Households with hard floors and a few rugs want the daily sweeping and damp wiping done while they are out. They need a robotic vacuum and mop that finds its way back to a charging dock. It works under beds and sideboards, turns between chair legs and cleans up to the skirting. Dust and water must be easy to empty, and whatever holds the dirt must stand rinsing under a tap. Owners see the top every day, so repeated dry wiping must not dull it. They clear hair and change worn parts at home. The wall adapter is an existing one and stays as it is.

| Need | Target or limit |
|---|---|
| Volume | 60,000 a year |
| Works cost, with dock | 65 euros at most |
| Clear height under furniture | 85 mm |
| Gap in which it turns on the spot, soft parts aside | 370 mm |
| Dock height | 90 mm at most |
| Mass, robot and dock | 3.2 kg at most |
| Supply on board | 14.4 V nominal |
| Running time at 28 W rated input | 1.25 h |
| Suction | 1,800 Pa |
| Travel speed | 0.25 m/s at least |
| Dust; water | 200 ml; 300 ml at least |
| Door sills | 15 mm |
| Reach beyond the body's side | 5 mm at least |
| Force on furniture when it bumps | 5 N at most |
| Wall adapter | 19 V, 0.6 A, 5.5 × 2.1 mm plug |
| Recharge | 8 h at most |
| Protection and safety | IP20, IEC 60335-2-2 |

---

## What 85 mm and 370 mm leave

I plan for a robot of 2.7 kg with 0.35 kg of water, or 29.9 N. The hardest load is a 15 mm sill. A wheel of 33.5 mm radius meets its edge 27.9 mm ahead of the axle (√(33.5² − 18.5²)). If the two wheels carry everything, each needs 15 N × 27.9 mm = 0.42 N m.

That wheel also sets the height. Its hood reaches 69.7 mm; the deck and a 2.5 mm glass bring the top to 75 mm, and the button and bumper to 76 mm.

| Choice | Taken | Rejected, and why |
|---|---|---|
| Outline | Round, 330 mm, wheels on the centre line | Square front of the same width: its corners swing at 233 mm radius and need 467 mm |
| Finding the way | Gyroscope and wheel counters | Laser turret: some 20 mm on a 75 mm body breaks the 85 mm limit, and it costs more |
| Dust and water | One rear tank, water round a dust pocket | Water tray under a dust drawer: 300 ml over 18,000 mm² is 17 mm deep. With floors it lifts the dust floor to 25 mm and blocks 3 mm of the 16 mm inlet |
| Blower | In the body | In the tank: the dirt holder could not be rinsed, and 2 A contacts would sit beside water |
| Top | Toughened glass | Clear plastic: about half the mass, but wiping dulls it sooner |

## A tank that holds both

The water has about 10,000 mm² of plan round the pocket. The top mark stands 40 mm above the floor, which gives 400 ml gross and about 350 ml after the finger recess, latch well, pump and drip wells. The pump gives 3 ml/min, so a 99-minute run uses 300 ml. The pocket holds 7,440 mm² × 35 mm = 260 ml below its filter basket.

Air enters through a 104 × 16 mm inlet, passes a grid, foam and a pleated filter, and leaves by a 76 × 7 mm port. Rubber lips seal both openings, and suction presses them on. A rubber flap shuts the inlet when the tank is carried.

## Wheels that clear the roller

The roller lies only 22 mm from the wheel axle. A motor on the axle line, inboard of the wheel, would need 12.2 + 23 = 35 mm to clear the roller's tunnel. So each motor lies crosswise 52.35 mm ahead of its wheel's axle. Three spur stages (12:48, 12:46, 12:45) fill that distance and give 57.5 to 1.

The sleeve round the motor is also the arm's pivot, so the motor's leads, 9 mm off the pivot, move by less than 4 mm. The arm drops 22°, or 19.6 mm at the axle. Its spring pulls 0.46 N/mm × 30.5 mm = 14 N on a 26.5 mm lever, which presses the tyre down with 7 N; at full drop about 4.8 N remain.

| Drive | Needs | Has, taking rated watts as shaft power |
|---|---|---|
| Wheel, 80 rpm | 0.15 N m running, 0.42 on a sill | 3 W / 524 rad/s × 57.5 × 0.86 = 0.28 N m; 0.5 peak |
| Roller, 1,300 rpm | 0.045 N m | 7 W / 576 rad/s × 4.2 = 0.051 N m |
| Side brush, 150 rpm | 0.03 N m | 1.5 W / 15.7 rad/s = 0.095 N m |

The roller needs 6.2 W at its motor's shaft. If the rated 7 W is input, a small brushed motor gives less, and a stronger one must be taken; its maker must say which before release.

At 0.5 N m the last mesh carries 0.5 / 0.01575 = 32 N. On a 3.6 mm face of module 0.7 with form factor 0.3 that is 42 MPa, which acetal stands for short peaks. Bronze bushes carry the steel axle.

## Sweeping to the skirting

Two three-armed brushes reach 174 mm from the centre line, 9 mm past the body. The roller's blades and tufts run in a V whose ends touch first, so dirt moves toward the inlet. A one-piece core with such grooves would not leave a mould. The core is therefore three staves round a tube, with the blades' feet trapped under the staves' edges.

## Feeling a bump

The front half slides back 3.5 mm against two leaf springs. Each gives 0.44 N/mm, so the pair pushes back with 3.1 N at full travel. The bumper also swings, so the struck side cuts its light barrier first. Infrared pairs behind a dark window see most obstacles before contact. For these the firmware slows the robot to 0.05 m/s, or 4 mJ: at 0.28 m/s with a full tank it carries ½ × 3.05 × 0.28² = 120 mJ, and the springs take 5 mJ. Unseen ones still miss the limit, as even a steady 5 N would need 120 / 5 = 24 mm of travel; the buyer must rule on that before release.

## Power and docking

Four lithium-ion cells in series give 14.4 V and 3.2 Ah, or 46 Wh. The highest current is 7.5 A, on a 10 A pack, plugs and fuse. Charging at 0.5 A takes at most 0.55 A from the adapter, which gives 0.6 A. The dock carries only 19 V; mains stays in the adapter. Its infrared beacon sits 50 mm up, near the level of the bumper's receivers, in a 78 mm tower. Whether the robot finds it from other rooms is to be tested.

## Pieces and how they are made

At 60,000 a year, moulds pay for nearly every shaped piece. Cost settles on ABS for the housings and brushed motors for wheels and roller. The same gears serve left and right.

| Pieces | Material | Process | What it asks of the shape |
|---|---|---|---|
| Chassis, covers, bumper, gear cases, ducts, tank | ABS | Injection moulding | 0.6° draft, 1° on the bumper; slides for side openings |
| Bumper window, dock cap | Infrared-clear PC | Injection moulding | Draft |
| Gears, pulleys | Acetal; first gear PA6 | Injection moulding | Gates clear of running faces |
| Caster fork and roller | PA6 | Injection moulding | Open slots for the pin |
| Tyres, side brush hubs | TPE | Moulded over hub or tufts | Rim parted under the tyre |
| Roller blades, lips; fill plug | Rubber; silicone | Pressed | Plug parted clear of its sealing band |
| Roller staves | ABS | Moulded, drilled, tufted | 36 tufts each |
| Roller tube | ABS | Sawn from extrusion | Plain section |
| Axles, caster stem and pin | Steel C10C | Cold headed, zinc-plated | Round shapes |
| Axle bushes | Bronze | Sintered | Plain ring |
| Leaf springs | Stainless 301 | Stamped | Constant thickness |
| Charging pads; dock contacts | Brass; phosphor bronze | Stamped, nickel-plated | Constant thickness |
| Gaskets, mop pad | Foam, microfibre | Die-cut | Flat |

Motors, blower, pump, battery, ball bearings, belt, glass, sensors and plugs are bought.

## Leads that move

Harnesses leave the edges of a flat main board above the battery. The arms' leads have slack, and the bumper's has a loop so that the bumper comes off. Charging pads, blower, speaker and pump have plugs that fit no other socket.

## Building and opening it

Wheel modules, belt drive and ducts are built first. The chassis takes sensors, caster, wheel covers, brush housing and wheel modules, then blower, ducts and main board. The top closes with eight screws from below; bumper, battery, roller and brushes follow.

The owner presses a latch to draw out the tank. With the tank out, the guard unclips to free the roller, and the caster's roller pulls out. Two screws open the battery door.

## Check against the brief

| Target | Verdict |
|---|---|
| 60,000 a year | Not shown: the processes suit it, but cycle times and capacity are to be worked out |
| 65 euros | Not costed, which must be done before release; ABS, brushed motors, shared gears and no turret serve it |
| 85 mm height | Met, 76 mm |
| 370 mm gap | Met, 330 mm |
| Dock 90 mm | Met, 78 mm |
| 3.2 kg | Met, 2.83 kg |
| 14.4 V | Met, four cells |
| 1.25 h at 28 W | Met, 46 / 28 = 1.65 h new, 1.3 h at 80 % capacity. Cheaper cells of 2.5 Ah would give 36 / 28 = 1.29 h, a margin of only 3 %, which ageing would use up |
| 1,800 Pa | Blower rated so with 28 W for itself, which the 28 W run cannot give it; the buyer must say whether both must hold at once. Leakage to be tested |
| 0.25 m/s | Met, 0.28 m/s |
| Dust; water | Dust not shown: 260 ml in all, but only 120 ml below the inlet's sill. Lying level, 200 ml stands 11 mm above it and covers most of the inlet, so the sill must rise and the pocket widen, as far as the water's 50 ml to spare allows, and then be tested; water met, 350 ml |
| 15 mm sill | Missed: torque suffices, but the caster's roller, of 8.5 mm radius, cannot roll up the edge, so the nose must slide over it, and the tyres' grip is uncertain: straight on it must reach 27.9 / 18.5 = 1.5, and plain rubber gives about 1. The tyres need deeper lugs that hook over the edge, to be found by trial |
| 5 mm reach | Met, 9 mm |
| 5 N bump | Missed at full speed, where the bumper hits its stop; to be tested at 0.05 m/s: springs 3.1 N, plus friction |
| Adapter | Met, same plug and at most 0.55 A |
| 8 h recharge | To be tested: 6.4 h plus the taper |
| Rinsing; dulling of the top | To be tested |
| IP20, IEC 60335-2-2 | To be tested |

Some weak spots stay open. With every motor at full rating the pack lasts 60 minutes, or less if their watts are shaft power. The roller's housing does not float, so uneven floors change its contact, which needs trials. The mop stays down on rugs and sills and wets the rugs: it needs a lift, unless the buyer lets owners peel the pad off first. On the floor, stopping depends on the button and firmware, whose faults must be assessed under IEC 60335-2-2. For a lifted robot I do not accept that, as a fault could start the roller on fingers clearing hair, even with the tank fitted. So lifting cuts all motors without firmware: when either wheel drops, its switch opens, and a transistor on the main board breaks the motors' supply. A broken switch lead does the same. Some small chassis bosses have square roots, which concentrate stress and must be rounded.

Not yet in the model below:

- tyre lugs: these hold up release
- dust pocket: a higher sill and more width
- mop lift, unless the buyer does without it
- small chassis bosses: rounded roots
- drop switches' leads: they belong on the two outer tags, whose contact opens when the arm presses the lever; one is still drawn to the middle tag, which would work the cut-out the wrong way round

design.py (build123d, millimetres) builds the pieces and their assembly, and ends with product, the parts list, where each made piece names the folder of its shop programs. Its other words: bodies: what moves as one, the first standing still; joins: how the copies of a body hold; joints: a tree, each at 0 in the pose drawn; stops: copies that meet at the end of a range; couples: gears, screws, belts and cables; followers: pushed along until they touch; rolls: how it runs on the floor; springs: their two ends; cables: drawn only; order: each copy with the way it comes from, and how far; show: about six seconds of the product at work; along: threaded on before the wire is fixed; limbs: a latch, tab or flap that bends as part of its piece; yearly: how many are made in a year; spec: the ratings, loads, sizes and flows of such a product; drives: what moves each axis. Part 1 of 4:

FILE: design.py
"""Robot vacuum and mop with its water tank fitted, on its charging dock. X forward, Y left, Z up."""

import functools
import math

from build123d import *


# Mouldings
WALL, RIB, DRAFT = 2.2, 1.6, 0.6
SMALL, LARGE = 2.2, 2.9  # thread-forming screws
GAP = 0.25  # round doors and covers
SHUT = 3.2  # the lean of an edge along which cavity and core shut on each other
GATE_RELIEF = 0.6  # the room that a piece leaves for its neighbour's gate mark
COVE, THIN_COVE, RIB_COVE = 1, 0.7, 0.5  # inside corners: between walls, between thin ones, and at the roots of ribs

# Body
BELLY, FLAT_R, RISE = 11, 137, 0.4  # the underside is flat to FLAT_R and then climbs by RISE
FLOOR = BELLY + WALL
FRONT_R, REAR_R, SEAM, FRONT_TOP = 151.5, 161.5, 25, 42
STEP_X = -22.5  # where the narrow front half meets the wide rear
SHELF_X, SHELF_R, SHELF_Z = -2.3, 159.9, (21.3, 23.5)  # the flange that the bumper slides on
DECK, RIM, SHOULDER = 72.5, 74, 69.5
CEILING = DECK - WALL
DECK_R, LIP_R, LIP_Z = 156.7, 155.2, 61  # the cover's rim and skirt behind the bumper
GLASS_R, GLASS_T = 154, 2.5
CHANNEL = (34, 0.4)  # width and depth, over the lamps
SLANT = 18  # of the bumper's ends and the window's
SKIRT_END = -23  # at the seam
WELLS = [(x, side * y) for x, y in ((116, 61), (34, 65), (-28, 143), (-87.5, 115)) for side in (1, -1)]
WELL_D, WELL_TOP = 10.5, 52
VENT_ROWS, VENT_Z, VENT_PITCH, VENT_H, VENT_END = 7, 37.5, 4, 2, -108
VENT_GROUPS = ((-28.5, -56), (-59.5, -85), (-88, -120))  # from and to, along X, in the lowest row
VENT_DASHES = (((0, 0.58), (0.72, 1)), ((0, 0.31), (0.46, 1)))
VENT_OPEN = (-34, -86)  # on the left, the grooves between these go right through and let the exhaust out
BAY_X, BAY_Y, BAY_KNEE, BAY_FLARE, BAY_TOP = -50.8, 100, -95, 36, 65.3
FLOOR_RIB_Z = 20.5
FLOOR_RIBS = (((24, -1), (24, 76)), *(((8, y), (52.5, y)) for y in (12, 27, 44)), ((60, 47), (60, 73)),
              ((76, 47), (76, 82)), ((93, 40), (112, 58)), ((120, 65), (131, 72)),
              ((-68, 101.5), (-76, 140)), ((-49.5, 96), (-36.5, 104)))  # on each side
DECK_RIBS_X, DECK_RIBS_Y = (-30, 0, 64, 87, 137), (26, 50, 80, 108, 132)
RAILS_X, BAY_RIBS_X, BAY_RIBS_Y = (-60, -75, -90), (-55, -77, -99, -121), (22, 44, 66, 88)
BUTTON_X, BUTTON_D, BEZEL_D, HEIGHT, BUTTON_TRAVEL = 37, 36, 40, 76, 0.3
BUTTON_FLANGE = (CEILING - 0.4, CEILING - 1.6)
LABEL = (12, 40.5, -31, 31)  # the rating label's recess
LAMPS_X = (75, 100, 124)
KEY_BOARD, KEY_Z, KEY_ARMS = (20, 132, 9), 64.9, (5, 27.5)  # a strip with an arm to each side of the button
KEY_SCREWS = ((BUTTON_X, 23.5), (BUTTON_X, -23.5), (60.5, 0), (112, 0))
SPEAKER, SPEAKER_D, SPEAKER_Z = (-55, 125), 23, 18.5
PAD_AT, PAD, PAD_T, PAD_Z = (121, 38.5), (18, 21), 0.4, 10
PAD_TAB = (5, 7)
SENSORS, SENSOR_R, SENSOR, SENSOR_Z = (0, 75.3, -75.3), 150, (8.4, 25.4), (14, 21.7)
SENSOR_SLOT = (-4.1, 1.6, -5.3, 5.3)  # the sensor's plug goes up through it
BATTERY, BATTERY_BAY, BATTERY_TOP = (37, 71, 37), (53.5, 92, 46), 50.8
BATTERY_PORT, BATTERY_PORT_SIZE = (81, 43.5), (14, 6)  # x and z of the socket in the bay's left end
DOOR, DOOR_SCREW = (51, 94, 103, 50), (96.5, 25)
TONGUES_Y, TONGUE_X, TONGUE_W, TONGUE_TOP = (-35.5, 0, 35.5), 47.5, 12, 15.1  # they hold the door's rear edge
MAIN_BOARD, MAIN_Z, BOARD_T, BOARD_HOLE = (53, 137, 52), 56, 1.6, 2.4
MAIN_SCREWS = [(x, side * y) for x, y in ((60, 39), (124, 15)) for side in (1, -1)]

# Bumper
BUMPER_R, BUMPER_Z, BUMPER_END, BUMPER_TRAVEL, BUMPER_DRAFT = 164, 27, -15.5, 3.5, 1
WINDOW_Z, WINDOW_END, BAND_Z, BAND_SEAT = (35.2, 59), 8.8, (27.8, 34.2), 0.3
STRIP_R, STRIP_Z, STRIP_BOSS, STRIP_SEAT = 155.3, 18.5, 7, SHELF_Z[0] + 0.4
STRIP_SCREWS, STRIP_SCREW_R = [side * a for a in (8, 38, 64, 89) for side in (1, -1)], 159.3
BUMPER_GATE = (4, 10)  # degrees from the nose, and width
FRAME_R, FRAME_TOP = 160.1, 40
BUMPER_PIVOT, BUMPER_SWING, BUMPER_SWAY = 128, 0.6, 1.9  # it swings about its flags' slots, and its ends have this room to each side
EYE_BOARD, EYE_Z, EYE_POSTS, EYE_POST_R = (147, 161, 70), 45, (5, -5, 59, -59), 158
EYE_PAIRS = (-67, -51, -36, -10, 10, 36, 51, 67)  # degrees round the bumper: the last on each side follows walls
BAFFLE_T, BAFFLE_H, BAFFLE_R, BAFFLE_LUG, BAFFLE_HEAD = 1.3, 8.8, 160.3, 1.6, 8
FLAG_Y, FLAG_TIP, FLAG_SLOT = 80, 118, 2.2
BARRIER_AT, BARRIER_W = (109.5, FLAG_Y, 21), 11
LEAF_X, LEAF_Y, LEAF_Z, LEAF_T, LEAF_ARM, LEAF_TURN = 147, (5, 17), (31, 37.5), 0.3, 26.5, 14
LEAF_BEND, LEAF_SCREW, LEAF_TAB, LEAF_RIBS_Y = 1.8, (140.5, 10), 10, (7, 16.2)
LEAF_SEAT = LEAF_Z[1] + 1 + LEAF_BEND

# Drive wheels
TRACK, TYRE_R, TYRE_W, HUB_R, TREADS = 217, 33.5, 20, 29.7, 32
STAGES = ((0.5, 12, 48), (0.6, 12, 46), (0.7, 12, 45))  # module, pinion, wheel: 57.5 to 1
LEVELS = ((1.9, 5.1), (5.5, 8.9), (9.3, 12.9))  # of the three meshes in the case
SHIFT = 0.3
SHAFTS = [sum(m * (a + b) / 2 for m, a, b in STAGES[k:]) for k in range(3)]  # motor and pins, from the axle
ARM, ARM_Y, ARM_DROP = SHAFTS[0], 119.5, 22
CASE_R, SLEEVE_R, SLEEVE_L, CASE_SPLIT, CASE_W, THRUST_Z = 18.9, 14.2, 31, 7.5, 14.8, 15.9
CASE_EARS = ((-15.1, 15.1), (30, 18.8), (26, -19.1))
LEVER_H, LEVER_R, LEVER_T = 26.5, 3.8, 3
SPRING_Y, SPRING_HOOK = ARM_Y + CASE_SPLIT - LEVER_T / 2, -29
WHEEL_SPRING = dict(wire=0.8, outer=6.5, active_coils=42, free_length=47, fitted_length=ARM - LEVER_R - SPRING_HOOK)
AXLE_D, AXLE_Z, BUSH_D, BUSH_L, BUSH_Z = 5, (-20, 12.9), 8, 3, (-8, 0.5)
AXLE_SHANK = AXLE_D - 0.08
HUB_SEAT, GEAR_SEAT, AXLE_HEAD, AXLE_NECK = 4.3, 5.5, 7, 11.4  # the axle's other diameters, and the underside of its head
AXLE_SHOULDERS = (BUSH_Z[0] - 0.2, BUSH_Z[1] + BUSH_L + 0.2)  # the hub's face and the gear's
PIN_D, PIN_Z, PIN_FLOOR = 2, (0.4, 14.4), 0.95  # the gears' pins, shut in between case and lid
WHEEL_MOTOR, WHEEL_MOTOR_HOLES = (24.4, 30.8), 17  # 370 size
KERB_Z, ARM_SLOT_X = 24, 45.4  # the dropped arm lies on the kerb round its opening, clear of the slot in its cover
COVER_SCREWS = ((30, 80, 12.6), (63, 91, 12.6), (60, 132.3, 15.9))  # x, y and the head's seat
COVER_ROOTS = ((30, 73.6), (68.7, 91), (62, 135.6))  # where their bosses grow from the chassis
COVER_GATE_X = 46
CLAMP_SCREWS, CLAMP_Z, CLAMP_Y = ((72.3, 90), (72.3, 110)), 33.5, (87, 118.8)
HOOD_R, HOOD_T, HOOD_Y = 35, 1.2, (95.5, 121.4)
SLEEVE_PLAY, WHEEL_HOLE_Y = 0.12, 96.5
SWITCH_AT, SWITCH_HOLES, SWITCH_SCREW, SWITCH_HINGE = (35.9, 108.5, 51.1), 6.5, 2, (5.5, -5.2)
SWITCH_LEVER, SWITCH_REST, SWITCH_SWING = 18.6, 17, 15  # its lever's length, angle and travel

# Caster
CASTER_X, CASTER_WELL, CASTER_ROOF, CASTER_TOP, TRAIL = 120, 47, 29, 40, 6
CASTER_R, CASTER_L, CASTER_PIN, CASTER_THROAT, STEM_D = 8.5, 20, (2.5, 28), 1.9, 4
CLIP_D, CLIP_Z = 3.2, (CASTER_TOP + 0.2, CASTER_TOP + 0.85)  # the groove for a DIN 6799 clip

# Side brushes
BRUSH, BRUSH_R, BRUSH_HUB, BRUSH_ARM, BRUSH_Z, BOSS_Z = (92, 102), 72, 22, 24, 5.3, 8.5
BRUSH_ARMS, BRUSH_RING = (0, 120, 240), (15, 21, 1)  # the latter is sunk into the boss
BRUSH_MOTOR, BRUSH_BOX_Z, BRUSH_SQUARE = (90, 78), (25, 38), 4.5
BRUSH_SCREWS, MOTOR_TAGS = ((109, 92), (84, 60.5)), 8.7

# Roller and its drive
ROLLER_X, ROLLER_Z, ROLLER_HALF, CORE_R, RAIL_R, TWIST = -17, 19.5, 76, 9, 11, -80
ROLLER_R, BLADE_R = ROLLER_Z + 1, ROLLER_Z + 0.2  # the floor bends bristles and blades by so much
SPINE_R, SPINE_WALL, PLUG_RIM = 6, 2, 2.5  # the core is three staves round a tube
BLADE_FOOT, BLADE_NECK = (7.3, 2), (7.7, 0.75)  # radius and half width
BLADES, STAVES = (-90, 30, 150), (-150, -30, 90)
TUFTS, TUFT_PITCH, TUFT_D = 36, 4, 2.2  # on each stave
TUNNEL_R, TUNNEL_Y, THROAT = 21, (-78.5, 83.5), (52, 22, 38)  # the throat's half width, sill and top
GUARD, GUARD_Z, MOUTH = (-51, 6.5, -84, 93), 5.5, (-36, 0, 78)
GUARD_HOLE, BELT_HOLE, BELT_NOTCH = (-47.2, 4, -78.5, 91.8), (-32.8, -0.8, -98, -78), (-35, 14, -98, -94)  # in the chassis
GUARD_LATCH_Y, GUARD_HOOK_Y, GUARD_BEAM, BARB = 44, 60, 50, 0.8
LIP_X, LIP_SCREWS_X, LIP_SCREWS_Y, LIP_BAR_Z = -44, -41, (-66, -22, 22, 66), GUARD_Z + 2.8
FENCE_X = (-39.7, -38.2)  # the tunnel's rear wall goes on down to the guard
HOUSING_SCREWS, HOUSING_Z = ((11, -35), (11, 52), (-45, -70), (-45, 70)), 21
BELT_Y, BELT_SPAN, BELT_RISE, BELT_TEETH, BELT_PITCH = -84.3, 41.8, 47.5, (10, 42), 2
BELT_MOTOR = (BELT_SPAN * math.cos(math.radians(BELT_RISE)), BELT_SPAN * math.sin(math.radians(BELT_RISE)))
BELT_EARS, BELT_SPLIT, BELT_EAR_T, BELT_W = ((-3, 25), (25.5, 1.5), (39, 42)), 6, 2, 10.7
BELT_CASE_R, SOCKET = (16.4, 12.8), 5
ROLLER_MOTOR, ROLLER_MOTOR_HOLES = (27.7, 38), 16  # 385 size
CAP, CAP_Y = 14, (78.3, 86.3)

# Air
FAN, FAN_Z, FAN_EYE, FAN_OUT = (14, 34), (43.5, 57), 26, (-16, 46.5, 64)
DUCT_SIDES, DUCT_GATE_X = (108, -45), -39  # the ways that its flanks face, and where the right one is gated
FAN_SCREWS, FAN_FEET, DUCT_SCREWS = ((38, 7), (11, 71)), 35, ((35.5, 41), (4, 54.5))
PORT, DUCT_X, DUCT_Z, DUCT_T = (38, 55, 62), -46.8, (57.7, 67), 1.4  # the port's half width, sill and top
EXHAUST = ((FAN_OUT[0] - 0.2, 45.2), (-38, 45.2), (-47.6, 55), (-47.6, 103.5), (-93, 133.5), (-70, 165), (-27, 160.5), (-40.5, 145),
           (-40.5, 119), (-35.2, 110), (-35.2, 72), (-29, 65.5), (FAN_OUT[0] - 0.2, 65.5))
EXHAUST_Z, EXHAUST_SCREW, EXHAUST_RIB = (43.5, 66), (-27.5, 78), -60
EXHAUST_R, EXHAUST_SILL, EXHAUST_RAMP, EXHAUST_TAPE = 157.6, 34, (119, 129), 2.3  # its mouth at the side panel
BAY_T, BAY_SEAL = 2.6, 3.3  # the bay's wall, and the foam on it before it is squeezed by a third
LIP_T, LIP_BEND, LIP_COLLAR = 0.9, 0.55, 1.5  # the tank's two lip seals, and how far it bends them back

# Tank
TANK_X, TANK_Y, TANK_Z, TANK_SEAM, TANK_TOP, TANK_T = -52.5, 97.6, 4, 49, 65, 1.8
WING_TOP, GRIP = 17, (-139.5, 36, 21)
POCKET = (-120, 60, 30)  # the dust pocket's rear, half width and corner
LATCH_X, LATCH_Y, LATCH_Z, LATCH_TRAVEL, HOOK_X, HOOK_H = (-161, -141.3), 16.5, (29, 42, 61.3), 3.5, -147.5, 2.5
LATCH_SPRING = dict(wire=0.7, outer=9, active_coils=6, free_length=25, fitted_length=LATCH_Z[1] - GRIP[2] - 2)
LATCH_SPRING_X = -150
TICKS, TICK_Z, TICK_PITCH, TICK_Y = 7, 18, 4.7, (90, 94, 97.5)  # every 50 ml
DRIP_AT, DRIP_TURN, DRIP_L, DRIP_W, DRIP_Z, DRIP_SCREW = (-128, 65), 62, 52, 11, 16, 19
TANK_SEAL, TANK_SEALED = 2, 1.4  # foam under the drip covers and the basket and round the lid, free and squeezed
DRIP_COVER_Z, DRIP_BOSS, DRIP_SPIGOT = DRIP_Z + TANK_SEALED, 3.6, 4.4
PUMP_X, PUMP, PUMP_PORT, NIPPLE_D = -130, (13, 36, 14), 11, 3.5
BASKET, BASKET_Z, BASKET_RIM = (-105, -59, 45), 41, 54
TRAY_Z = BASKET_RIM - TANK_SEALED
BASKET_BARB, BASKET_TAB, BASKET_TAB_TOP = 0.7, 16, 62
FLAP_T, FLAP_LAP, FLAP_ROOT, FLAP_SWING = 0.5, 2.5, (39.5, 44), 60
FILL, FILL_D = (-106, -86), 14
BREATHER, BREATHER_D = (-106, 86), 2
MOP_T = 3.5
CONTACT_AT, CONTACT = (-78, 52), (14, 6)  # y and z of the pump's contacts

# Dock
DOCK_X, DOCK_Y, DOCK_SEAM, DOCK_TOP, DOCK_Z, DOCK_T = (167, 205), 60, 39, 78, 0.8, 1.8
FOOT_X, FOOT_Z, FORK = 97, (4.6, 12), (148, 24)
JACK, JACK_PLATE, JACK_FACE, DOCK_CLEAR = (191, 13), (15, 22), (12, 18.5), 220
DOCK_MID = sum(DOCK_X) / 2
SOLE_SCREWS, SOLE_TOP = ((155, PAD_AT[1]), (155, -PAD_AT[1]), (197, 20), (197, -20)), 3.8
SOLE_T, DOCK_FEET = 1.6, ((112, 48), (190, 50))
DOCK_WELLS, DOCK_WELL_TOP = ((DOCK_MID, 48), (DOCK_MID, -48)), 58
DOCK_BOARD, DOCK_BOARD_Z, DOCK_BOARD_Y = (171, 201, 36), 50, 31
BEAM_AT, SEPTUM_T, SEPTUM_HEAD = (198, 2.8), 1.4, 4.4  # the two homing beams shine along a wall, and meet within 2 degrees of the middle
FINGER_T, FINGER_W, FINGER_BEND, FINGER_CROWN, FINGER_SLOPE, FINGER_RISE = 0.5, 6, 1.5, 3.5, 60, 2

# Plugs with side entry: JST PH, ZH for speaker and pump, and VH for the battery. Two leads share a plug only if their supply pins are alike
PIN_PITCH, SOCKET_H, SOCKET_SIDE = {"PH": 2, "ZH": 1.5}, {"PH": 4.8, "ZH": 3.7}, {"PH": 0.95, "ZH": 1.5}
SOCKET_BACK, SOCKET_MOUTH, PLUG_OUT = {"PH": -1.35, "ZH": -0.35}, {"PH": 6.25, "ZH": 5.65}, 2  # from the row of pins, and the plug's length beyond the mouth
VH_PITCH, VH_WAFER, VH_MOUTH, VH_H, VH_END, VH_Z = 3.96, (2, 5.2), 13.4, 8.5, 18, 4.5
SOCKET_INSET = SOCKET_MOUTH["PH"] + 0.5
FAMILY = {"battery": "VH", "speaker": "ZH", "pump": "ZH"}  # all others are PH
EDGE_SOCKETS = {  # x and nets, on both sides. Nets are listed from pin 1, which is on the right as the lead runs out; a dash is an empty pin
    "wheel": (62, "GND {0}_DROP GND {0}_HALL +3V3 {0}_A {0}_B"), "floor": (76.5, "+3V3 LAMPS {0}_FLOOR GND"),
    "brush": (104.5, "VBAT {0}_BRUSH"), "barrier": (123.5, "+3V3 LAMPS {0}_BUMP GND"),
}
MAIN_SOCKETS = {  # nets, x, y and the way that each faces
    **{f"{hand} {name}": (nets.format(hand[0].upper()), x, side * (MAIN_BOARD[2] - SOCKET_INSET), side * 90)
       for hand, side in (("left", 1), ("right", -1)) for name, (x, nets) in EDGE_SOCKETS.items()},
    "battery": ("BAT NTC GND", 90, MAIN_BOARD[2] - VH_MOUTH, 90), "charge": ("DOCK GND -", 91, SOCKET_INSET - MAIN_BOARD[2], -90),
    **{name: (nets, MAIN_BOARD[0] + SOCKET_INSET, y, 180) for name, nets, y in (
        ("speaker", "SPK_A SPK_B", 29.5), ("blower", "VBAT GND FAN_PWM FAN_TACHO -", 17), ("button", "+3V3 KEY LAMP1 LAMP2 LAMP3 GND", 0),
        ("roller", "VBAT ROLLER", -16), ("pump", "PUMP - GND", -27))},
    **{name: (nets, MAIN_BOARD[1] - SOCKET_INSET, y, 0) for name, nets, y in (("front floor", "+3V3 LAMPS F_FLOOR GND", 24), ("bumper", "+3V3 EYE_TX EYE_RX GND", -24))},
}
PINS = {name: [net.strip("-") for net in nets.split()] for name, (nets, *place) in MAIN_SOCKETS.items()}
PINS.update({"button board": PINS["button"][::-1], "bumper board": PINS["bumper"]})  # as their flat leads lie without a twist
KEY_SOCKET_X, EYE_SOCKET = KEY_BOARD[0] + SOCKET_INSET, (154, -26)  # the latter by radius and angle
DOCK_LEADS_X, DOCK_LEADS_Y = 191, {"+19V": -27, "GND": -23, "RETURN": -19, "OUT": -15}
CABLE_BEND = 3.5  # diameters

UP, DOWN, FORWARD, BACK = [0, 0, 1], [0, 0, -1], [1, 0, 0], [-1, 0, 0]


# Sketches and features that the pieces share

def outline(points, r=0):
    with BuildSketch() as sketch:
        turning = sum(a[0] * b[1] - a[1] * b[0] for a, b in zip(points, [*points[1:], points[0]]))
        Polygon(*(points if turning > 0 else points[::-1]), align=None)
        if r:
            fillet(sketch.vertices(), r)
    return sketch.sketch


def rect(x0, x1, y0, y1, r=0):
    return outline([(x0, y0), (x1, y0), (x1, y1), (x0, y1)], r)


def disc(x, y, d):
    with BuildSketch() as sketch:
        with Locations((x, y)):
            Circle(d / 2)
    return sketch.sketch


def link(a, ra, b, rb):
    """Two circles and the tangents between them."""
    a, b = Vector(*a), Vector(*b)
    way = (b - a).normalized()
    left, right = (way.rotate(Axis.Z, side * math.degrees(math.acos((ra - rb) / (b - a).length))) for side in (1, -1))
    with BuildSketch() as sketch:
        with BuildLine():
            Line(a + right * ra, b + right * rb)
            ThreePointArc(b + right * rb, b + way * rb, b + left * rb)
            Line(b + left * rb, a + left * ra)
            ThreePointArc(a + left * ra, a - way * ra, a + right * ra)
        make_face()
    return sketch.sketch


def sector(inner, outer, half):
    """A piece of a ring, so many degrees to each side of the x axis."""
    with BuildSketch() as sketch:
        with BuildLine():
            ThreePointArc(*(polar(outer, a) for a in (-half, 0, half)))
            ThreePointArc(*(polar(inner, a) for a in (half, 0, -half)))
            for a in (half, -half):
                Line(polar(inner, a), polar(outer, a))
        make_face()
    return sketch.sketch


def grown(shape, by):
    with BuildSketch() as sketch:
        add(shape)
        offset(amount=by, kind=Kind.INTERSECTION)
    return sketch.sketch


def polar(r, angle):
    return r * math.cos(math.radians(angle)), r * math.sin(math.radians(angle))


def lean(height):
    """How far a drafted wall moves over that height."""
    return height * math.tan(math.radians(DRAFT))


def prism(sketch, z0, z1, angle=DRAFT):
    """The sketch, drawn at z0 and extruded to z1. It narrows on its way by the draft angle, and widens if that is negative."""
    way = (0, 0, math.copysign(1, z1 - z0))
    with BuildPart() as part:
        extrude(Pos(0, 0, z0) * sketch, amount=abs(z1 - z0), dir=way)
        if angle:
            draft([face for face in part.faces() if abs(face.normal_at().Z) < 0.01], Plane((0, 0, z0), z_dir=way), angle)
    return part.part


def across(sketch, y0, y1, angle=0):
    """The same along Y, of a sketch in X and Z."""
    return Plane.XZ * prism(sketch, -y0, -y1, angle)


def ahead(sketch, x0, x1, angle=0):
    """The same along X, of a sketch in Y and Z."""
    return Plane.YZ * prism(sketch, x0, x1, angle)


def block(x0, x1, y0, y1, z0, z1, r=0, angle=0):
    return prism(rect(x0, x1, y0, y1, r), z0, z1, angle)


def turned(profile, x=0, y=0):
    """A profile of (radius, z), revolved about the upright through x, y."""
    with BuildPart() as part:
        revolve(Plane.XZ * outline(profile), Axis.Z)
    return Pos(x, y) * part.part


def cone(x, y, d0, z0, d1, z1):
    return turned([(0, z0), (d0 / 2, z0), (d1 / 2, z1), (0, z1)], x, y)


def rod(x, y, d, z0, z1):
    return cone(x, y, d, z0, d, z1)


def post(x, y, d, root, tip):
    """A drafted boss or core pin, d across at its tip."""
    return cone(x, y, d + 2 * lean(abs(tip - root)), root, d, tip)


def pilot(x, y, screw, mouth, end):
    """The cored hole for a thread-forming screw."""
    return cone(x, y, 0.82 * screw, mouth, 0.82 * screw - 2 * lean(abs(end - mouth)), end)


def seat(d, mouth, floor):
    """A bore for a press fit, with its lead-in."""
    return turned([(0, mouth), (d / 2 + 0.25, mouth), (d / 2, mouth + math.copysign(0.4, floor - mouth)), (d / 2, floor), (0, floor)])


def both(*shapes):
    """Left and right."""
    return [copy for shape in shapes for copy in (shape, shape.mirror(Plane.XZ))]


def cut(*shapes):
    add(list(shapes), mode=Mode.SUBTRACT)


def keep(shape):
    add(shape, mode=Mode.INTERSECT)


def common(shape, *others):
    with BuildPart() as part:
        add(shape)
        for other in others:
            keep(other)
    return part.part


def less(shape, *others):
    with BuildPart() as part:
        add(shape)
        cut(*others)
    return part.part


def united(*shapes):
    with BuildPart() as part:
        add(list(shapes))
    return part.part


def sharp_edges(shape, inside=True):
    """The sharp edges of a solid that are hollow, or those that stand out."""
    met, found = {}, []
    for face in shape.faces():
        for edge in face.edges():
            if edge in met:
                turn = face.normal_at(edge @ 0.5).cross(met[edge].normal_at(edge @ 0.5)).dot(edge % 0.5)
                found += [edge] * ((-turn if inside else turn) > 0.5)
            met[edge] = face
    return ShapeList(found)


def coved(r, *shapes):
    """The shapes as one, with all its hollow corners rounded."""
    with BuildPart() as part:
        add(list(shapes))
        fillet(sharp_edges(part.part), r)
    return part.part


def eased(room, r, mouth):
    """A room that is to be cut out, with all its corners rounded but those of its mouth, which faces that way."""
    with BuildPart() as part:
        add(room)
        rim = max(part.faces(), key=lambda face: face.center().dot(Vector(mouth))).edges()
        fillet([edge for edge in sharp_edges(part.part, inside=False) if edge not in rim], r)
    return part.part


def footed(plan, top, r=COVE, floor=FLOOR, root=8):
    """A wall's body, drafted from its root, and rounded where it grows from a flat floor."""
    return coved(r, prism(plan, root, top), prism(grown(plan, r + 0.2), floor - 1, floor, 0))


def handed(shape):
    """The other hand of a piece."""
    with BuildPart() as part:
        add(shape)
        mirror(about=Plane.XZ, mode=Mode.REPLACE)
    return part.part


def before(x, z):
    """All that lies ahead of the slanted plane through x, z."""
    run = math.tan(math.radians(SLANT))
    return across(outline([(x - z * run, 0), (250, 0), (250, 100), (x + (100 - z) * run, 100)]), -250, 250)


def gear(module, count, shift):
    """Involute teeth of 20 degrees. A pinion has a tooth on its x axis, a wheel a gap."""
    pitch, pressure = module * count / 2, math.radians(20)
    base, tip, root = pitch * math.cos(pressure), pitch + module * (1 + shift), pitch - module * (1.25 - shift)
    involute = lambda a: math.tan(a) - a
    half = lambda r: math.degrees((math.pi / 2 + 2 * shift * math.tan(pressure) - 0.09) / count + involute(pressure) - involute(math.acos(min(base / r, 1))))
    radii = (root, (max(root, base) + tip) / 2, tip)
    with BuildSketch() as sketch:
        with BuildLine(mode=Mode.PRIVATE) as tooth:
            ThreePointArc(*(polar(r, -half(r)) for r in radii))
            Line(polar(tip, -half(tip)), polar(tip, half(tip)))
            ThreePointArc(*(polar(r, half(r)) for r in radii[::-1]))
            Line(polar(root, half(root)), polar(root, 360 / count - half(root)))
        add(Face(Wire([edge.rotate(Axis.Z, 360 * (k + 0.5 * (shift < 0)) / count) for k in range(count) for edge in tooth.edges()])))
    return sketch.sketch


def pulley_r(count):
    return count * BELT_PITCH / (2 * math.pi) - 0.25


def pulley(count):
    """A toothed pulley for a 2 mm belt."""
    with BuildSketch() as sketch:
        Circle(pulley_r(count))
        with PolarLocations(pulley_r(count) - 0.15, count):
            Circle(0.55, mode=Mode.SUBTRACT)
    return sketch.sketch


# The body

@functools.cache
def belly(inset, top):
    """The chassis' skin, or the same so far inside it."""
    z, knee = BELLY + inset, FLAT_R - 0.2 * inset
    climb = lambda r: z + RISE * (r - knee)
    with BuildPart() as part:
        add(turned([(0, z), (knee, z), (156, climb(156)), (156, top), (0, top)]))
        add(both(turned([(0, BOSS_Z + inset), (12, BOSS_Z + inset), (20, 9.6 + inset), (27 - inset, 11.3 + 0.8 * inset), (27.2 - inset, 21), (0, 21)], *BRUSH)))
        keep(turned([(0, 8), (FRONT_R - 0.3 - inset, 8), (FRONT_R - inset, SHELF_Z[0]), (FRONT_R - inset, top), (0, top)]))
        rear = turned([(0, z), (knee, z), (160 - 0.6 * inset, climb(160 - 0.6 * inset)), (REAR_R - inset, 22.4 + 0.4 * inset), (REAR_R - inset, top), (0, top)])
        add(common(rear, block(-200, STEP_X - inset, -200, 200, 30, 8, angle=1)))
    return part.part


def bay_plan(half, front):
    flare = half + 30 * math.tan(math.radians(BAY_FLARE))
    side = [(front, half), (BAY_KNEE, half), (BAY_KNEE - 30, flare), (-200, flare)]
    return outline(side + [(x, -y) for x, y in side[::-1]])


def wheel_hole():
    """The opening for the left wheel, its arm and their cover."""
    with BuildSketch() as sketch:
        add(outline([(-35.5, WHEEL_HOLE_Y), (23, WHEEL_HOLE_Y), (23, 74), (68.3, 74), (68.3, 132), (57, 137.2), (53, 135.3), (-21, 135.3), (-21, 120), (-35.5, 120)]))
        inner, *others = sketch.vertices().group_by(Axis.Y)
        fillet([corner for corners in others for corner in corners], 3)
        fillet(inner, 8)
    return sketch.sketch


def door_plan():
    rear, side, front, half = DOOR
    with BuildSketch() as sketch:
        with BuildLine():
            Polyline((side, half), (rear, half), (rear, -half), (side, -half))
            ThreePointArc((side, -half), (front + 1, 0), (side, half))
        make_face()
    return sketch.sketch


def sensor_places():
    return [Rot(0, 0, a) * Pos(SENSOR_R, 0) for a in SENSORS]


def sensor_plan(more):
    return rect(-SENSOR[0] / 2 - more, SENSOR[0] / 2 + more, -SENSOR[1] / 2 - more, SENSOR[1] / 2 + more, 1.5 + more)


def port_plan(half, low, high, more=0):
    return rect(-half - more, half + more, low - more, high + more, 1.5 + more)


def contact_plan(more=0):
    return Pos(*CONTACT_AT) * rect(-CONTACT[0] / 2 - more, CONTACT[0] / 2 + more, -CONTACT[1] / 2 - more, CONTACT[1] / 2 + more)


def bay_windows():
    """Dirt inlet, suction port and the seat of the pump's contacts."""
    return [port_plan(*THROAT), port_plan(*PORT), contact_plan()]


def bumper_shelf():
    """The flange that the bumper slides on. Its notches let the strip's bosses go back and swing, and the last on each side stops them."""
    root = coved(RIB_COVE, rod(0, 0, 2 * FRONT_R - 0.1, SHELF_Z[0] - 1, SHELF_Z[1] + 1), rod(SHELF_X, 0, 2 * SHELF_R, *SHELF_Z))
    flange, r, notches = less(root, rod(0, 0, 2 * FRONT_R - 2, 0, 30)), STRIP_BOSS / 2, []
    for angle in STRIP_SCREWS:
        notch = link((0.6 - BUMPER_TRAVEL, 0), r + 1.2, (9, 0), r + 1.2) if abs(angle) < 80 else rect(-r - BUMPER_TRAVEL, r, -r - BUMPER_SWAY, r + BUMPER_SWAY, 2)
        notches.append(prism(Pos(*polar(STRIP_SCREW_R, angle)) * notch, 0, 30, 0))
    return less(common(flange, block(STEP_X - 1, 200, -200, 200, 0, 30)), *notches)


def spring_horn():
    """The left wheel's spring hooks over its tip and lies on the buttress behind that, and a rib of the cover shuts it in. The dropped arm lies on its shoulder."""
    x, z, tip = SPRING_HOOK, TYRE_R + LEVER_H - 0.5, CEILING - 1.8
    side = outline([(-42, 8), (-21.5, 8), (-22, KERB_Z), (-26.5, KERB_Z), (x + 1.5, 56), (x + 0.04, 56), (x - 0.09, tip), (x - 3.3, tip), (x - 3.4, z), (x - 6.5, z - 2)])
    return common(across(side, 120, 130), block(-50, -10, SPRING_Y - 2.1, SPRING_Y + 2.1, 8, CEILING, angle=DRAFT))


def leaf_rib(y):
    """Two of these stand behind each leaf spring's root, so that it can't turn about its screw."""
    side = outline([(137, BELLY), (FRONT_R, BELLY), (FRONT_R, CASTER_ROOF), (LEAF_X + 0.02, CASTER_ROOF), (LEAF_X - 0.07, LEAF_Z[1]), (138.5, LEAF_Z[1])])
    return common(across(side, y - 2, y + 2), block(130, 160, y - 0.9, y + 0.9, BELLY, LEAF_SEAT, angle=DRAFT), rod(0, 0, 2 * FRONT_R - 2, 0, 50))


def barrier_rib():
    """The light barrier's nose lies between its two horns."""
    (x, y, z), half = BARRIER_AT, BARRIER_W / 2 + 0.05
    return less(block(x + 7, x + 9, y - half - 1.8, y + half + 1.8, 8, z + 2.5, angle=DRAFT), block(x, x + 12, y - half, y + half, z, z + 3, angle=-DRAFT))


def exhaust_rib():
    """The exhaust duct lies on its step and leans on it against the tape at its mouth."""
    return less(block(EXHAUST_RIB - 1.1, EXHAUST_RIB + 1.1, BAY_Y + 1, 113.8, BELLY, 52, angle=DRAFT), prism(outline(EXHAUST), EXHAUST_Z[0], 60, -DRAFT))


def on_floor(*features):
    """Trimmed to the belly below and to the cover above."""
    room = united(belly(1, 24), turned([(0, 23), (REAR_R - 2.7, 23), (REAR_R - 3.3, 68), (REAR_R - 6, 70.5), (0, 70.5)]))
    return common(united(*features), room)


def chassis_shell():
    """The belly with the wells for the body's screws and the caster. These and the front wall are rounded where they grow from the floor."""
    with BuildPart() as part:
        add(less(belly(0, SEAM), belly(WALL, 30), block(STEP_X + 0.01, 200, -200, 200, SHELF_Z[1], 30)))
        fillet([edge for edge in sharp_edges(part.part) if abs(math.hypot(*tuple(edge @ 0.5)[:2]) - FRONT_R + WALL) < 0.7], COVE)
        add(on_floor(post(CASTER_X, 0, CASTER_WELL + 3.6, BELLY, CASTER_ROOF + WALL), *(cone(x, y, WELL_D + 3.8, BELLY, WELL_D + 1.6, WELL_TOP) for x, y in WELLS)))
        roots = lambda d, *places: [edge for edge in sharp_edges(part.part) for at in places if math.dist(tuple(edge @ 0.5)[:2], at) < d / 2 + WALL]
        fillet(roots(CASTER_WELL, (CASTER_X, 0)) + roots(WELL_D, *WELLS[2:4], *WELLS[6:]), COVE)
        add(on_floor(*(cone(x, y, WELL_D + 8, FLOOR - 1, WELL_D + 2, FLOOR + 2) for x, y in WELLS[:2])))  # flared feet, where the floor begins to climb
    return part.part


def floor_features():
    """The walls, bosses and ribs that stand on the chassis' floor."""
    (x0, x1, half), bay = BATTERY_BAY, grown(bay_plan(BAY_Y, BAY_X), BAY_T)
    features = [
        prism(bay, 8, CEILING - 0.5), less(footed(bay, 20), block(BAY_X, 0, *GUARD_HOLE[2:], 8, 20)),  # tank bay, left square where the guard latches
        footed(rect(x0 - 2, x1 + 2, -half - 2, half + 2, 4), BATTERY_TOP + 2, floor=FLOOR + 2, root=BELLY),  # battery bay
        prism(grown(door_plan(), 2), BELLY, FLOOR + 2, 0),  # seat of its door
        footed(disc(*SPEAKER, SPEAKER_D + 3.3), SPEAKER_Z + 3, THIN_COVE),
        *both(footed(grown(wheel_hole(), 2), KERB_Z),  # kerb round the wheel
              Pos(*WELLS[2]) * block(-4.5, 4.5, 4, 8, BELLY, 24, angle=DRAFT),  # web from a well to the wall
              *(post(x, y, 6, 8, CLAMP_Z) for x, y in CLAMP_SCREWS),
              *(post(x, y, 6, 8, BRUSH_BOX_Z[0]) for x, y in BRUSH_SCREWS),
              post(*BARRIER_AT[:2], 4.8, 8, BARRIER_AT[2]), barrier_rib(), *map(leaf_rib, LEAF_RIBS_Y),
              block(ARM - 5.2, ARM - 3.2, ARM_Y + THRUST_Z, 142.3, 8, TYRE_R + 3, angle=DRAFT),  # keeps the arm in its bearing
              spring_horn()),
        *(post(x, y, 6, BELLY, FAN_FEET) for x, y in FAN_SCREWS), exhaust_rib(),
        *(post(x, y, 6, BELLY, HOUSING_Z) for x, y in HOUSING_SCREWS if x > 0),
        *both(*(footed(link(a, RIB / 2, b, RIB / 2), FLOOR_RIB_Z, RIB_COVE, root=BELLY) for a, b in FLOOR_RIBS)),
    ]
    return on_floor(*features)


def sensor_pocket(place):
    """Its outer half is drafted downward and its inner half upward."""
    within, plan = rod(0, 0, 2 * FRONT_R - 2, 0, 30), sensor_plan(1.6)
    return [less(place * prism(plan, SHELF_Z[1], SENSOR_Z[0]), within), common(place * prism(plan, SENSOR_Z[0], SHELF_Z[1]), within)]


def tank_rail(x):
    """A rib in the bay that carries the tank's ledge, with a lead-in at its rear."""
    ramp = outline([(x - 5, 0), (x + 5, 0), (x + 5, TANK_SEAM + 5), (x - 5, TANK_SEAM - 5)])
    return common(block(x - 1.4, x + 1.4, BAY_Y - 2.1, BAY_Y + 1.4, FLOOR - 1, TANK_SEAM, angle=DRAFT), across(ramp, BAY_Y - 5, BAY_Y + 5))


def tongue_window(y):
    """One of the door's tongues reaches through it and lies on the floor behind the battery's bay."""
    top = TONGUE_TOP + 0.5
    side = outline([(TONGUE_X - 1, FLOOR), (DOOR[0], FLOOR), (DOOR[0], BELLY), (BATTERY_BAY[0] + 1, BELLY), (BATTERY_BAY[0] + 1, top), (TONGUE_X - 1, top)])
    return across(side, y - TONGUE_W / 2 - 0.3, y + TONGUE_W / 2 + 0.3)


def battery_notch():
    """The seat of the battery's socket, open upward. Its sides lean, since the core reaches through it into the bay."""
    (x, z), (wide, high), half = BATTERY_PORT, BATTERY_PORT_SIZE, BATTERY_BAY[2]
    return block(x - wide / 2, x + wide / 2, half - 3, half + 3, z - high / 2, BATTERY_TOP + 3, angle=-SHUT)


def make_chassis():
    x0, x1, half = BATTERY_BAY
    front_wall = turned([(FRONT_R - WALL, SHELF_Z[1]), (FRONT_R, SHELF_Z[1]), (FRONT_R - 0.2, FRONT_TOP), (FRONT_R - WALL + 0.2, FRONT_TOP)])
    tab_slots = [block(-PAD_TAB[0] / 2, PAD_TAB[0] / 2, side * (PAD[1] / 2 + 0.15), side * (PAD[1] / 2 - 1.15), PAD_Z - 1, FLOOR + 0.5) for side in (1, -1)]
    with BuildPart() as part:
        # the shell
        add(chassis_shell())
        add(common(front_wall, block(STEP_X + 0.5, 200, -200, 200, 20, 50, angle=1)))
        add(bumper_shelf())
        add(floor_features())
        add([piece for place in sensor_places() for piece in sensor_pocket(place)])
        # bosses for the caster, the main board, the leaf springs and the door, and the plinths of the charging pads
        add([post(CASTER_X, 0, 8, CASTER_ROOF, CASTER_TOP),
             *(post(x, y, 5, BATTERY_TOP + 1 if x < x1 else CASTER_ROOF + 1, MAIN_Z) for x, y in MAIN_SCREWS),
             *both(post(*LEAF_SCREW, 5, CASTER_ROOF + 1, LEAF_SEAT), post(*DOOR_SCREW, 4.8, FLOOR, 21),
                   Pos(*PAD_AT) * block(-12.1, 12.1, -14.1, 14.1, FLOOR, PAD_Z, 3.6, 20))])
        # openings for the tank, the wheels, the roller and its belt case
        cut(eased(prism(bay_plan(BAY_Y, BAY_X), 8, 75, -DRAFT), COVE, UP), *both(prism(wheel_hole(), 8, 25, -DRAFT)))
        cut(block(*GUARD_HOLE, 8, FLOOR + 0.5), block(*BELT_HOLE, 8, FLOOR + 0.5), block(*BELT_NOTCH, FLOOR, 25, angle=-DRAFT))
        # room in the kerbs for the wheel covers' gate marks
        cut(*both(Pos(COVER_GATE_X, wheel_hole().bounding_box().min.Y) * block(-2.5, 2.5, GAP - GATE_RELIEF, 1, BELLY + 0.7, 25, angle=-DRAFT)))
        # pockets from below
        cut(eased(block(x0, x1, -half, half, FLOOR - 0.1, BATTERY_TOP, 2, DRAFT), COVE, DOWN),
            prism(door_plan(), 8, FLOOR - 0.1, 0), block(*LABEL, 8, BELLY + 0.3, 2), *map(tongue_window, TONGUES_Y),
            *both(less(rod(*BRUSH, BRUSH_RING[1], 0, BOSS_Z + BRUSH_RING[2]), rod(*BRUSH, BRUSH_RING[0], 0, FLOOR))),
            eased(post(CASTER_X, 0, CASTER_WELL - 0.4, 8, CASTER_ROOF), COVE, DOWN),
            *(eased(cone(x, y, WELL_D + 0.2, 8, WELL_D - 2, WELL_TOP - WALL), COVE, DOWN) for x, y in WELLS),
            *(place * prism(sensor_plan(0), 13, SENSOR_Z[1]) for place in sensor_places()))
        # the speaker's seat, and ways for the leaf springs, the bumper's flags, the brush shafts and the air
        cut(rod(*SPEAKER, SPEAKER_D + 0.1, SPEAKER_Z, 30), common(post(*SPEAKER, SPEAKER_D - 3, 30, BELLY), belly(WALL, 30)),
            less(block(135, 160, -42, 42, CASTER_ROOF, 45, angle=-1), rod(0, 0, 2 * FRONT_R - 6, 0, 50)),
            *both(block(120, 135, FLAG_Y - FLAG_SLOT / 2, FLAG_Y + FLAG_SLOT / 2, 25.5, 45, angle=-DRAFT), rod(*BRUSH, 13, 0, FLOOR)),
            *(ahead(window, BAY_X - 1, BAY_X + 3) for window in bay_windows()))
        # rails for the tank, and bosses that reach over the openings
        add(both(*(tank_rail(x) for x in RAILS_X),
                 *(prism(link((x, y), 2.4, to, 1.2), z + 2, z + 7.2) for (x, y, z), to in zip(COVER_SCREWS, COVER_ROOTS)),
                 prism(link(HOUSING_SCREWS[3], 2.9, (BAY_X + 1.6, HOUSING_SCREWS[3][1]), 1.2), FLOOR, HOUSING_Z)))
        # holes for the body's screws, the caster's stem, the sound and the leads
        cut(*(rod(x, y, 3.2, WELL_TOP - 3, WELL_TOP + 1) for x, y in WELLS),
            post(CASTER_X, 0, STEM_D + 0.15, CASTER_TOP + 0.1, CASTER_ROOF - 0.1),
            *(rod(SPEAKER[0] + x, SPEAKER[1] + y, 2.5, 8, SPEAKER_Z) for x, y in [(0, 0), *(polar(8, a) for a in range(0, 360, 45))]),
            *(place * block(*SENSOR_SLOT, SENSOR_Z[1] - 0.1, 45, angle=-DRAFT) for place in sensor_places()),
            battery_notch(),
            # cored holes in the bosses
            *(pilot(x, y, SMALL, MAIN_Z, MAIN_Z - 6.5) for x, y in MAIN_SCREWS),
            *(post(x, y, 2.4, CASTER_ROOF - 1, MAIN_Z - 8) for x, y in MAIN_SCREWS if x > x1),
            *(pilot(x, y, LARGE, FAN_FEET, FLOOR) for x, y in FAN_SCREWS),
            *(pilot(x, y, LARGE, HOUSING_Z, FLOOR - 0.5 * (x < 0)) for x, y in HOUSING_SCREWS),
            *both(*(pilot(x, y, SMALL, z + 1.9, z + 7.3) for x, y, z in COVER_SCREWS),
                  *(pilot(x, y, LARGE, CLAMP_Z, FLOOR) for x, y in CLAMP_SCREWS),
                  *(pilot(x, y, LARGE, BRUSH_BOX_Z[0], FLOOR) for x, y in BRUSH_SCREWS),
                  pilot(*BARRIER_AT[:2], SMALL, BARRIER_AT[2], FLOOR),
                  pilot(*LEAF_SCREW, SMALL, LEAF_SEAT, CASTER_ROOF + WALL),
                  pilot(*DOOR_SCREW, SMALL, FLOOR - 0.2, 21.1),
                  *(Pos(*PAD_AT) * slot for slot in tab_slots)))
    return part.part


def cover_skin(inset):
    """The cover's rear skin: skirt, bevel and rim."""
    foot, top = SEAM - inset, RIM - inset * (RIM - CEILING) / WALL
    return turned([(0, foot), (REAR_R - inset, foot), (REAR_R - 0.5 - inset, SHOULDER - 0.5 * inset), (156.5 + 0.15 * inset, top), (0, top)])


def vent_dashes():
    """From, to and height of each groove in a side panel. Long and short ones alternate, and the groups lean as the skirt's end does."""
    run = VENT_PITCH * math.tan(math.radians(SLANT))
    spans = [(a + row * run, max(b + row * run, VENT_END), row) for a, b in VENT_GROUPS for row in range(VENT_ROWS)]
    return [(a + (b - a) * u, a + (b - a) * v, VENT_Z + row * VENT_PITCH) for a, b, row in spans for u, v in VENT_DASHES[row % 2]]


def wall_y(x):
    return math.sqrt(REAR_R**2 - x * x)


def open_dashes():
    return [(front, rear, z) for front, rear, z in vent_dashes() if front < VENT_OPEN[0] and rear > VENT_OPEN[1]]


def vent_groove(front, rear, z, depth=1.8):
    """Its front end is drawn along Y, as the mould's slide is, and its rear end stands square to the wall."""
    r, inner, outer = VENT_H / 2, wall_y(rear) - depth, wall_y(front) + 1
    slot = lambda y: Plane.XZ.offset(-y) * link((front - r, z), r + lean(y - inner), (rear * y / wall_y(rear) + r, z), r + lean(y - inner))
    with BuildPart() as part:
        loft([slot(inner), slot(outer)], ruled=True)
    return part.part

def make_top_cover():
    skin = less(rod(0, 0, 2 * REAR_R + 1, SEAM, SHOULDER), cover_skin(1))
    with BuildPart() as part:
        add(less(cover_skin(0), cover_skin(WALL), before(SKIRT_END, SEAM), rod(0, 0, 2 * GLASS_R + 1.2, DECK, RIM + 1)))
        cut(prism(bay_plan(BAY_Y, -100), BAY_TOP + 0.4, SEAM - 1, -DRAFT))
        # the side panels: grooves, each with an air hole at its rear end, and slots over the exhaust duct's mouth
        grooves = {dash: [common(vent_groove(*dash), skin), across(disc(rear + 2, z, 1.4), wall_y(rear) - 3.5, wall_y(rear) + 2, -DRAFT)]
                   for dash in vent_dashes() for front, rear, z in [dash]}
        for k in range(2):
            cut(*(shapes[k].mirror(Plane.XZ) for shapes in grooves.values()), *(shapes[k] for dash, shapes in grooves.items() if dash not in open_dashes()))
        cut(*(vent_groove(*dash, depth=4) for dash in open_dashes()))
        # the deck, and the skirt behind the bumper
        lip = coved(COVE, turned([(LIP_R - 0.5, SEAM), (LIP_R, DECK), (LIP_R - 4, DECK), (LIP_R - 4, CEILING), (LIP_R - 2.4, CEILING), (LIP_R - 1.9, SEAM)]))
        deck = turned([(0, CEILING), (DECK_R, CEILING), (DECK_R - 0.05, CEILING + 1.2), (GLASS_R + 1.5, DECK), (0, DECK)])
        add([deck, common(lip, across(outline([(SKIRT_END - 2.5, DECK), (SKIRT_END - 1.9, SEAM), (0, SEAM), (12, LIP_Z), (200, LIP_Z), (200, DECK)]), -200, 200))])
        # ribs over the bay, a low grid that is open over the wheels, and the latch's catch
        ribs = [block(x - RIB, x, -BAY_Y + 3, BAY_Y - 3, CEILING + 0.1, BAY_TOP, angle=DRAFT) for x in BAY_RIBS_X]
        ribs += both(*(block(-138 if y < 70 else -122, -55.5, y - RIB / 2, y + RIB / 2, CEILING + 0.1, BAY_TOP, angle=DRAFT) for y in BAY_RIBS_Y))
        grid = [*(block(x - RIB / 2, x + RIB / 2, -160, 160, CEILING + 0.1, CEILING - 1.5) for x in DECK_RIBS_X),
                *both(*(block(-44, 160, y - RIB / 2, y + RIB / 2, CEILING + 0.1, CEILING - 1.5) for y in DECK_RIBS_Y))]
        add([*ribs, less(common(united(*grid), rod(0, 0, 2 * LIP_R - 2, 60, 80)), *both(block(-12, 12, HOOD_Y[0] - 1, HOOD_Y[1] + 1, 60, 80))),
             block(HOOK_X - 2.2, HOOK_X - 0.05, -20, 20, CEILING + 0.1, BAY_TOP, angle=DRAFT)])
        # pads behind the wheels' upper stops
        add(both(block(-7, 7, ARM_Y - 1, HOOD_Y[1] + 0.5, CEILING + 0.1, TYRE_R + HOOD_R + HOOD_T + 0.05)))
        # bosses, and the holes for the button and the lamps
        add([*(post(x, y, 6, CEILING + 0.1, WELL_TOP) for x, y in WELLS), *(post(x, y, 4.8, CEILING + 0.1, KEY_Z + BOARD_T) for x, y in KEY_SCREWS)])
        cut(*(pilot(x, y, LARGE, WELL_TOP, CEILING + 0.5) for x, y in WELLS), *(pilot(x, y, SMALL, KEY_Z + BOARD_T, DECK + 0.1) for x, y in KEY_SCREWS),
            rod(BUTTON_X, 0, BUTTON_D + 0.4, 69, 75), *(rod(x, 0, 10, 69, 75) for x in LAMPS_X))
    return part.part


def make_glass():
    with BuildPart() as part:
        add(turned([(0, 0), (GLASS_R, 0), (GLASS_R, GLASS_T - 0.6), (GLASS_R - 0.6, GLASS_T), (0, GLASS_T)]))
        cut(rod(BUTTON_X, 0, BEZEL_D + 1, -1, 3), block(BUTTON_X, 160, -CHANNEL[0] / 2, CHANNEL[0] / 2, GLASS_T - CHANNEL[1], 3, angle=-60))
    return part.part


def make_bezel():
    inner, outer = BUTTON_D / 2 + 0.2, BEZEL_D / 2
    with BuildPart() as part:
        add(turned([(inner, 0), (outer, 0), (outer, GLASS_T), (outer - 0.5, GLASS_T + 0.5), (inner, GLASS_T + 0.5)]))
    return part.part


def make_button():
    """It rides on the switch, with its flange clear of the deck. Pressed home, its skirt stands on the board beside two screws."""
    r, (flange, low), foot = BUTTON_D / 2, BUTTON_FLANGE, KEY_Z + BOARD_T + BUTTON_TRAVEL
    with BuildPart() as part:
        add(turned([(0, HEIGHT), (r - 0.6, HEIGHT), (r - 0.06, HEIGHT - 0.5), (r, flange), (r + 1.35, flange), (r + 1.4, low), (r, low), (r - 0.05, foot),
                    (r - 1.3, foot), (r - 1.6, HEIGHT - 1.7), (1.6, HEIGHT - 1.7), (1.5, KEY_Z + BOARD_T + 3.1), (0, KEY_Z + BOARD_T + 3.1)]))
        fillet(sharp_edges(part.part).group_by(Axis.Z)[-1].sort_by(SortBy.LENGTH)[-1], COVE)
    return part.part


def make_battery_door():
    with BuildPart() as part:
        add(prism(grown(door_plan(), -GAP), BELLY, FLOOR - 0.1, 0))
        cut(rod(CASTER_X, 0, CASTER_WELL + 0.4, 8, 20))
        x0, x1, half = BATTERY_BAY
        add(less(block(x0 + 0.3, x1 - 0.3, -half + 0.3, half - 0.3, FLOOR - 0.2, FLOOR + 2.5, 2),
                 block(x0 + 0.3, x1, -BATTERY[1] / 2 - 0.4, BATTERY[1] / 2 + 0.4, FLOOR - 0.2, 20),
                 block(x0 + 1.7, x1 - 1.7, -half + 1.7, half - 1.7, FLOOR - 0.2, 20, 1) - block(0, 200, -BATTERY[1] / 2 - 1.8, BATTERY[1] / 2 + 1.8, 0, 30)))
        root = DOOR[0] + GAP
        tongue = outline([(root, FLOOR - 1), (x0 - 0.2, FLOOR - 1), (x0 - 0.2, TONGUE_TOP - 0.7), (x0 - 0.9, TONGUE_TOP), (TONGUE_X + 0.7, TONGUE_TOP),
                          (TONGUE_X, TONGUE_TOP - 0.7), (TONGUE_X, FLOOR), (root, FLOOR)])
        add([across(tongue, y - TONGUE_W / 2, y + TONGUE_W / 2) for y in TONGUES_Y])
        cut(*both(rod(*DOOR_SCREW, 2.5, 8, 20), rod(*DOOR_SCREW, 4.8, 8, BELLY + 0.9)))
    return part.part


def make_charging_pad():
    """A plated plate that is bonded to its plinth. Two tabs locate it in slots of the chassis, and one takes the lead."""
    half = PAD[1] / 2
    with BuildPart() as part:
        with BuildSketch(Plane.YZ):
            with BuildLine():
                FilletPolyline((-half + PAD_T / 2, PAD_TAB[1]), (-half + PAD_T / 2, PAD_T / 2),
                               (half - PAD_T / 2, PAD_T / 2), (half - PAD_T / 2, PAD_TAB[1]), radius=1.5 * PAD_T)
            trace(line_width=PAD_T)
        extrude(amount=PAD_TAB[0] / 2, both=True)
        add(less(block(-PAD[0] / 2, PAD[0] / 2, -half, half, 0, PAD_T, 1), *both(block(-PAD_TAB[0] / 2 - 1, PAD_TAB[0] / 2 + 1, half - 1.5, half + 1, -1, 1))))
    return part.part


# The bumper

def bumper_r(z):
    return BUMPER_R - (z - BUMPER_Z) * math.tan(math.radians(BUMPER_DRAFT))


def bumper_skin(inset):
    return turned([(0, BUMPER_Z - 2), (bumper_r(BUMPER_Z - 2) - inset, BUMPER_Z - 2), (bumper_r(SHOULDER) - inset, SHOULDER), (0, SHOULDER)])


def window_room(play):
    """The window's opening, with its edges bevelled."""
    low, high = WINDOW_Z[0] + play, WINDOW_Z[1] - play
    return common(turned([(158, low + 0.4), (168, low - 0.3), (168, high + 0.3), (158, high - 0.4)]), before(WINDOW_END + play, WINDOW_Z[0]))


def make_bumper():
    r, top = bumper_r(SHOULDER + 1), SHOULDER + 1
    with BuildPart() as part:
        add(turned([(BUMPER_R - WALL, BUMPER_Z), (BUMPER_R, BUMPER_Z), (r, top), (r - 1, top + 2.3),
                    (r - 3.8, HEIGHT), (158, HEIGHT), (158, HEIGHT - 1.8), (r - 2.9, top + 1.2), (r - WALL, top)]))
        keep(before(BUMPER_END, BUMPER_Z))
        cut(window_room(0), common(less(rod(0, 0, 340, *BAND_Z), bumper_skin(BAND_SEAT)), before(WINDOW_END - 0.3, WINDOW_Z[0])))
    return part.part


def make_bumper_window():
    with BuildPart() as part:
        add(less(bumper_skin(0), bumper_skin(WALL)))
        keep(window_room(0.03))
    return part.part


def make_bumper_band():
    low, high = BAND_Z
    with BuildPart() as part:
        add(turned([(bumper_r(low) - BAND_SEAT, low), (BUMPER_R + 0.9, low), (BUMPER_R + 1, low + 0.5),
                    (BUMPER_R + 0.95, high - 0.5), (BUMPER_R + 0.85, high), (bumper_r(high) - BAND_SEAT, high)]))
        keep(before(WINDOW_END - 0.3, WINDOW_Z[0]))
    return part.part


def make_bumper_frame():
    foot, wall = SHELF_Z[1] + 0.2, lambda z: bumper_r(z) - WALL
    with BuildPart() as part:
        add(turned([(155.6, foot), (wall(foot), foot), (wall(FRAME_TOP), FRAME_TOP), (FRAME_R, FRAME_TOP), (FRAME_R - 0.2, foot + 1.8), (155.6, foot + 1.8)]))
        fillet(sharp_edges(part.part), COVE)
        keep(block(-5, 200, -200, 200, 20, 50, angle=1))
        cut(block(-6, 6, -LIP_R - 1.4, LIP_R + 1.4, 20, 30))  # room to swing past the cover's skirt
        # bosses for the strip and the board, and the flags that cut the light barriers
        add([*(post(*polar(STRIP_SCREW_R, a), 4.3, foot, 30) for a in STRIP_SCREWS), *(post(*polar(EYE_POST_R, a), 4.8, foot, EYE_Z) for a in EYE_POSTS),
             *both(block(FLAG_TIP, 138.2, FLAG_Y - 0.8, FLAG_Y + 0.8, foot + 2.8, 33, angle=DRAFT),
                   block(133.8, 138.2, FLAG_Y - 0.8, FLAG_Y + 0.8, foot + 1, foot + 2.8))])
        cut(*(pilot(*polar(STRIP_SCREW_R, a), SMALL, foot, 30.1) for a in STRIP_SCREWS),
            *(pilot(*polar(EYE_POST_R, a), SMALL, EYE_Z, EYE_Z - 7.5) for a in EYE_POSTS),
            *(post(*polar(EYE_POST_R, a), 2.3, foot - 1, EYE_Z - 9) for a in EYE_POSTS))
    return part.part


def strip_end(z):
    """The strip's ends lean"""
    return BUMPER_END - (BUMPER_Z - z) * math.tan(math.radians(SHUT))


def bumper_gate_room():
    """A nick in the strip's lip, under the bumper's gate mark."""
    angle, wide = BUMPER_GATE
    return Rot(0, 0, angle) * block(BUMPER_R - 4, BUMPER_R + 2, -wide / 2 - 0.5, wide / 2 + 0.5, BUMPER_Z - GATE_RELIEF, BUMPER_Z + 1, angle=-SHUT)


def make_bumper_strip():
    top = SHELF_Z[0] - 0.2
    with BuildPart() as part:
        add(turned([(STRIP_R, STRIP_Z), (BUMPER_R - 2.2, STRIP_Z + 0.5), (BUMPER_R - 0.2, top),
                    (BUMPER_R, BUMPER_Z), (BUMPER_R - 2, BUMPER_Z), (BUMPER_R - 2.1, top), (STRIP_R, top)]))
        fillet(sharp_edges(part.part), THIN_COVE)
        keep(across(outline([(strip_end(15), 15), (200, 15), (200, 30), (strip_end(30), 30)]), -200, 200))
        # room for the gate marks of the bumper and its frame
        cut(bumper_gate_room(), block(BUMPER_R - 4, BUMPER_R - WALL + GATE_RELIEF, -3, 3, SHELF_Z[1] - 0.5, BUMPER_Z + 1, angle=-DRAFT))
        # room for the floor sensors and the brushes' bosses, then the screws' bosses
        cut(*(Pos(shift, 0) * place * prism(sensor_plan(3.1 if angle else 1.9), 15, 22, 0)
              for angle, place in zip(SENSORS, sensor_places()) for shift in (0, BUMPER_TRAVEL)),
            *both(rod(*BRUSH, 41, 15, 22)))
        add([rod(*polar(STRIP_SCREW_R, a), STRIP_BOSS, top - 0.5, SHELF_Z[1] + 0.2) for a in STRIP_SCREWS])
        cut(*(rod(*polar(STRIP_SCREW_R, a), d, 15, z) for a in STRIP_SCREWS for d, z in ((4.7, STRIP_SEAT), (2.5, 25))))
    return part.part
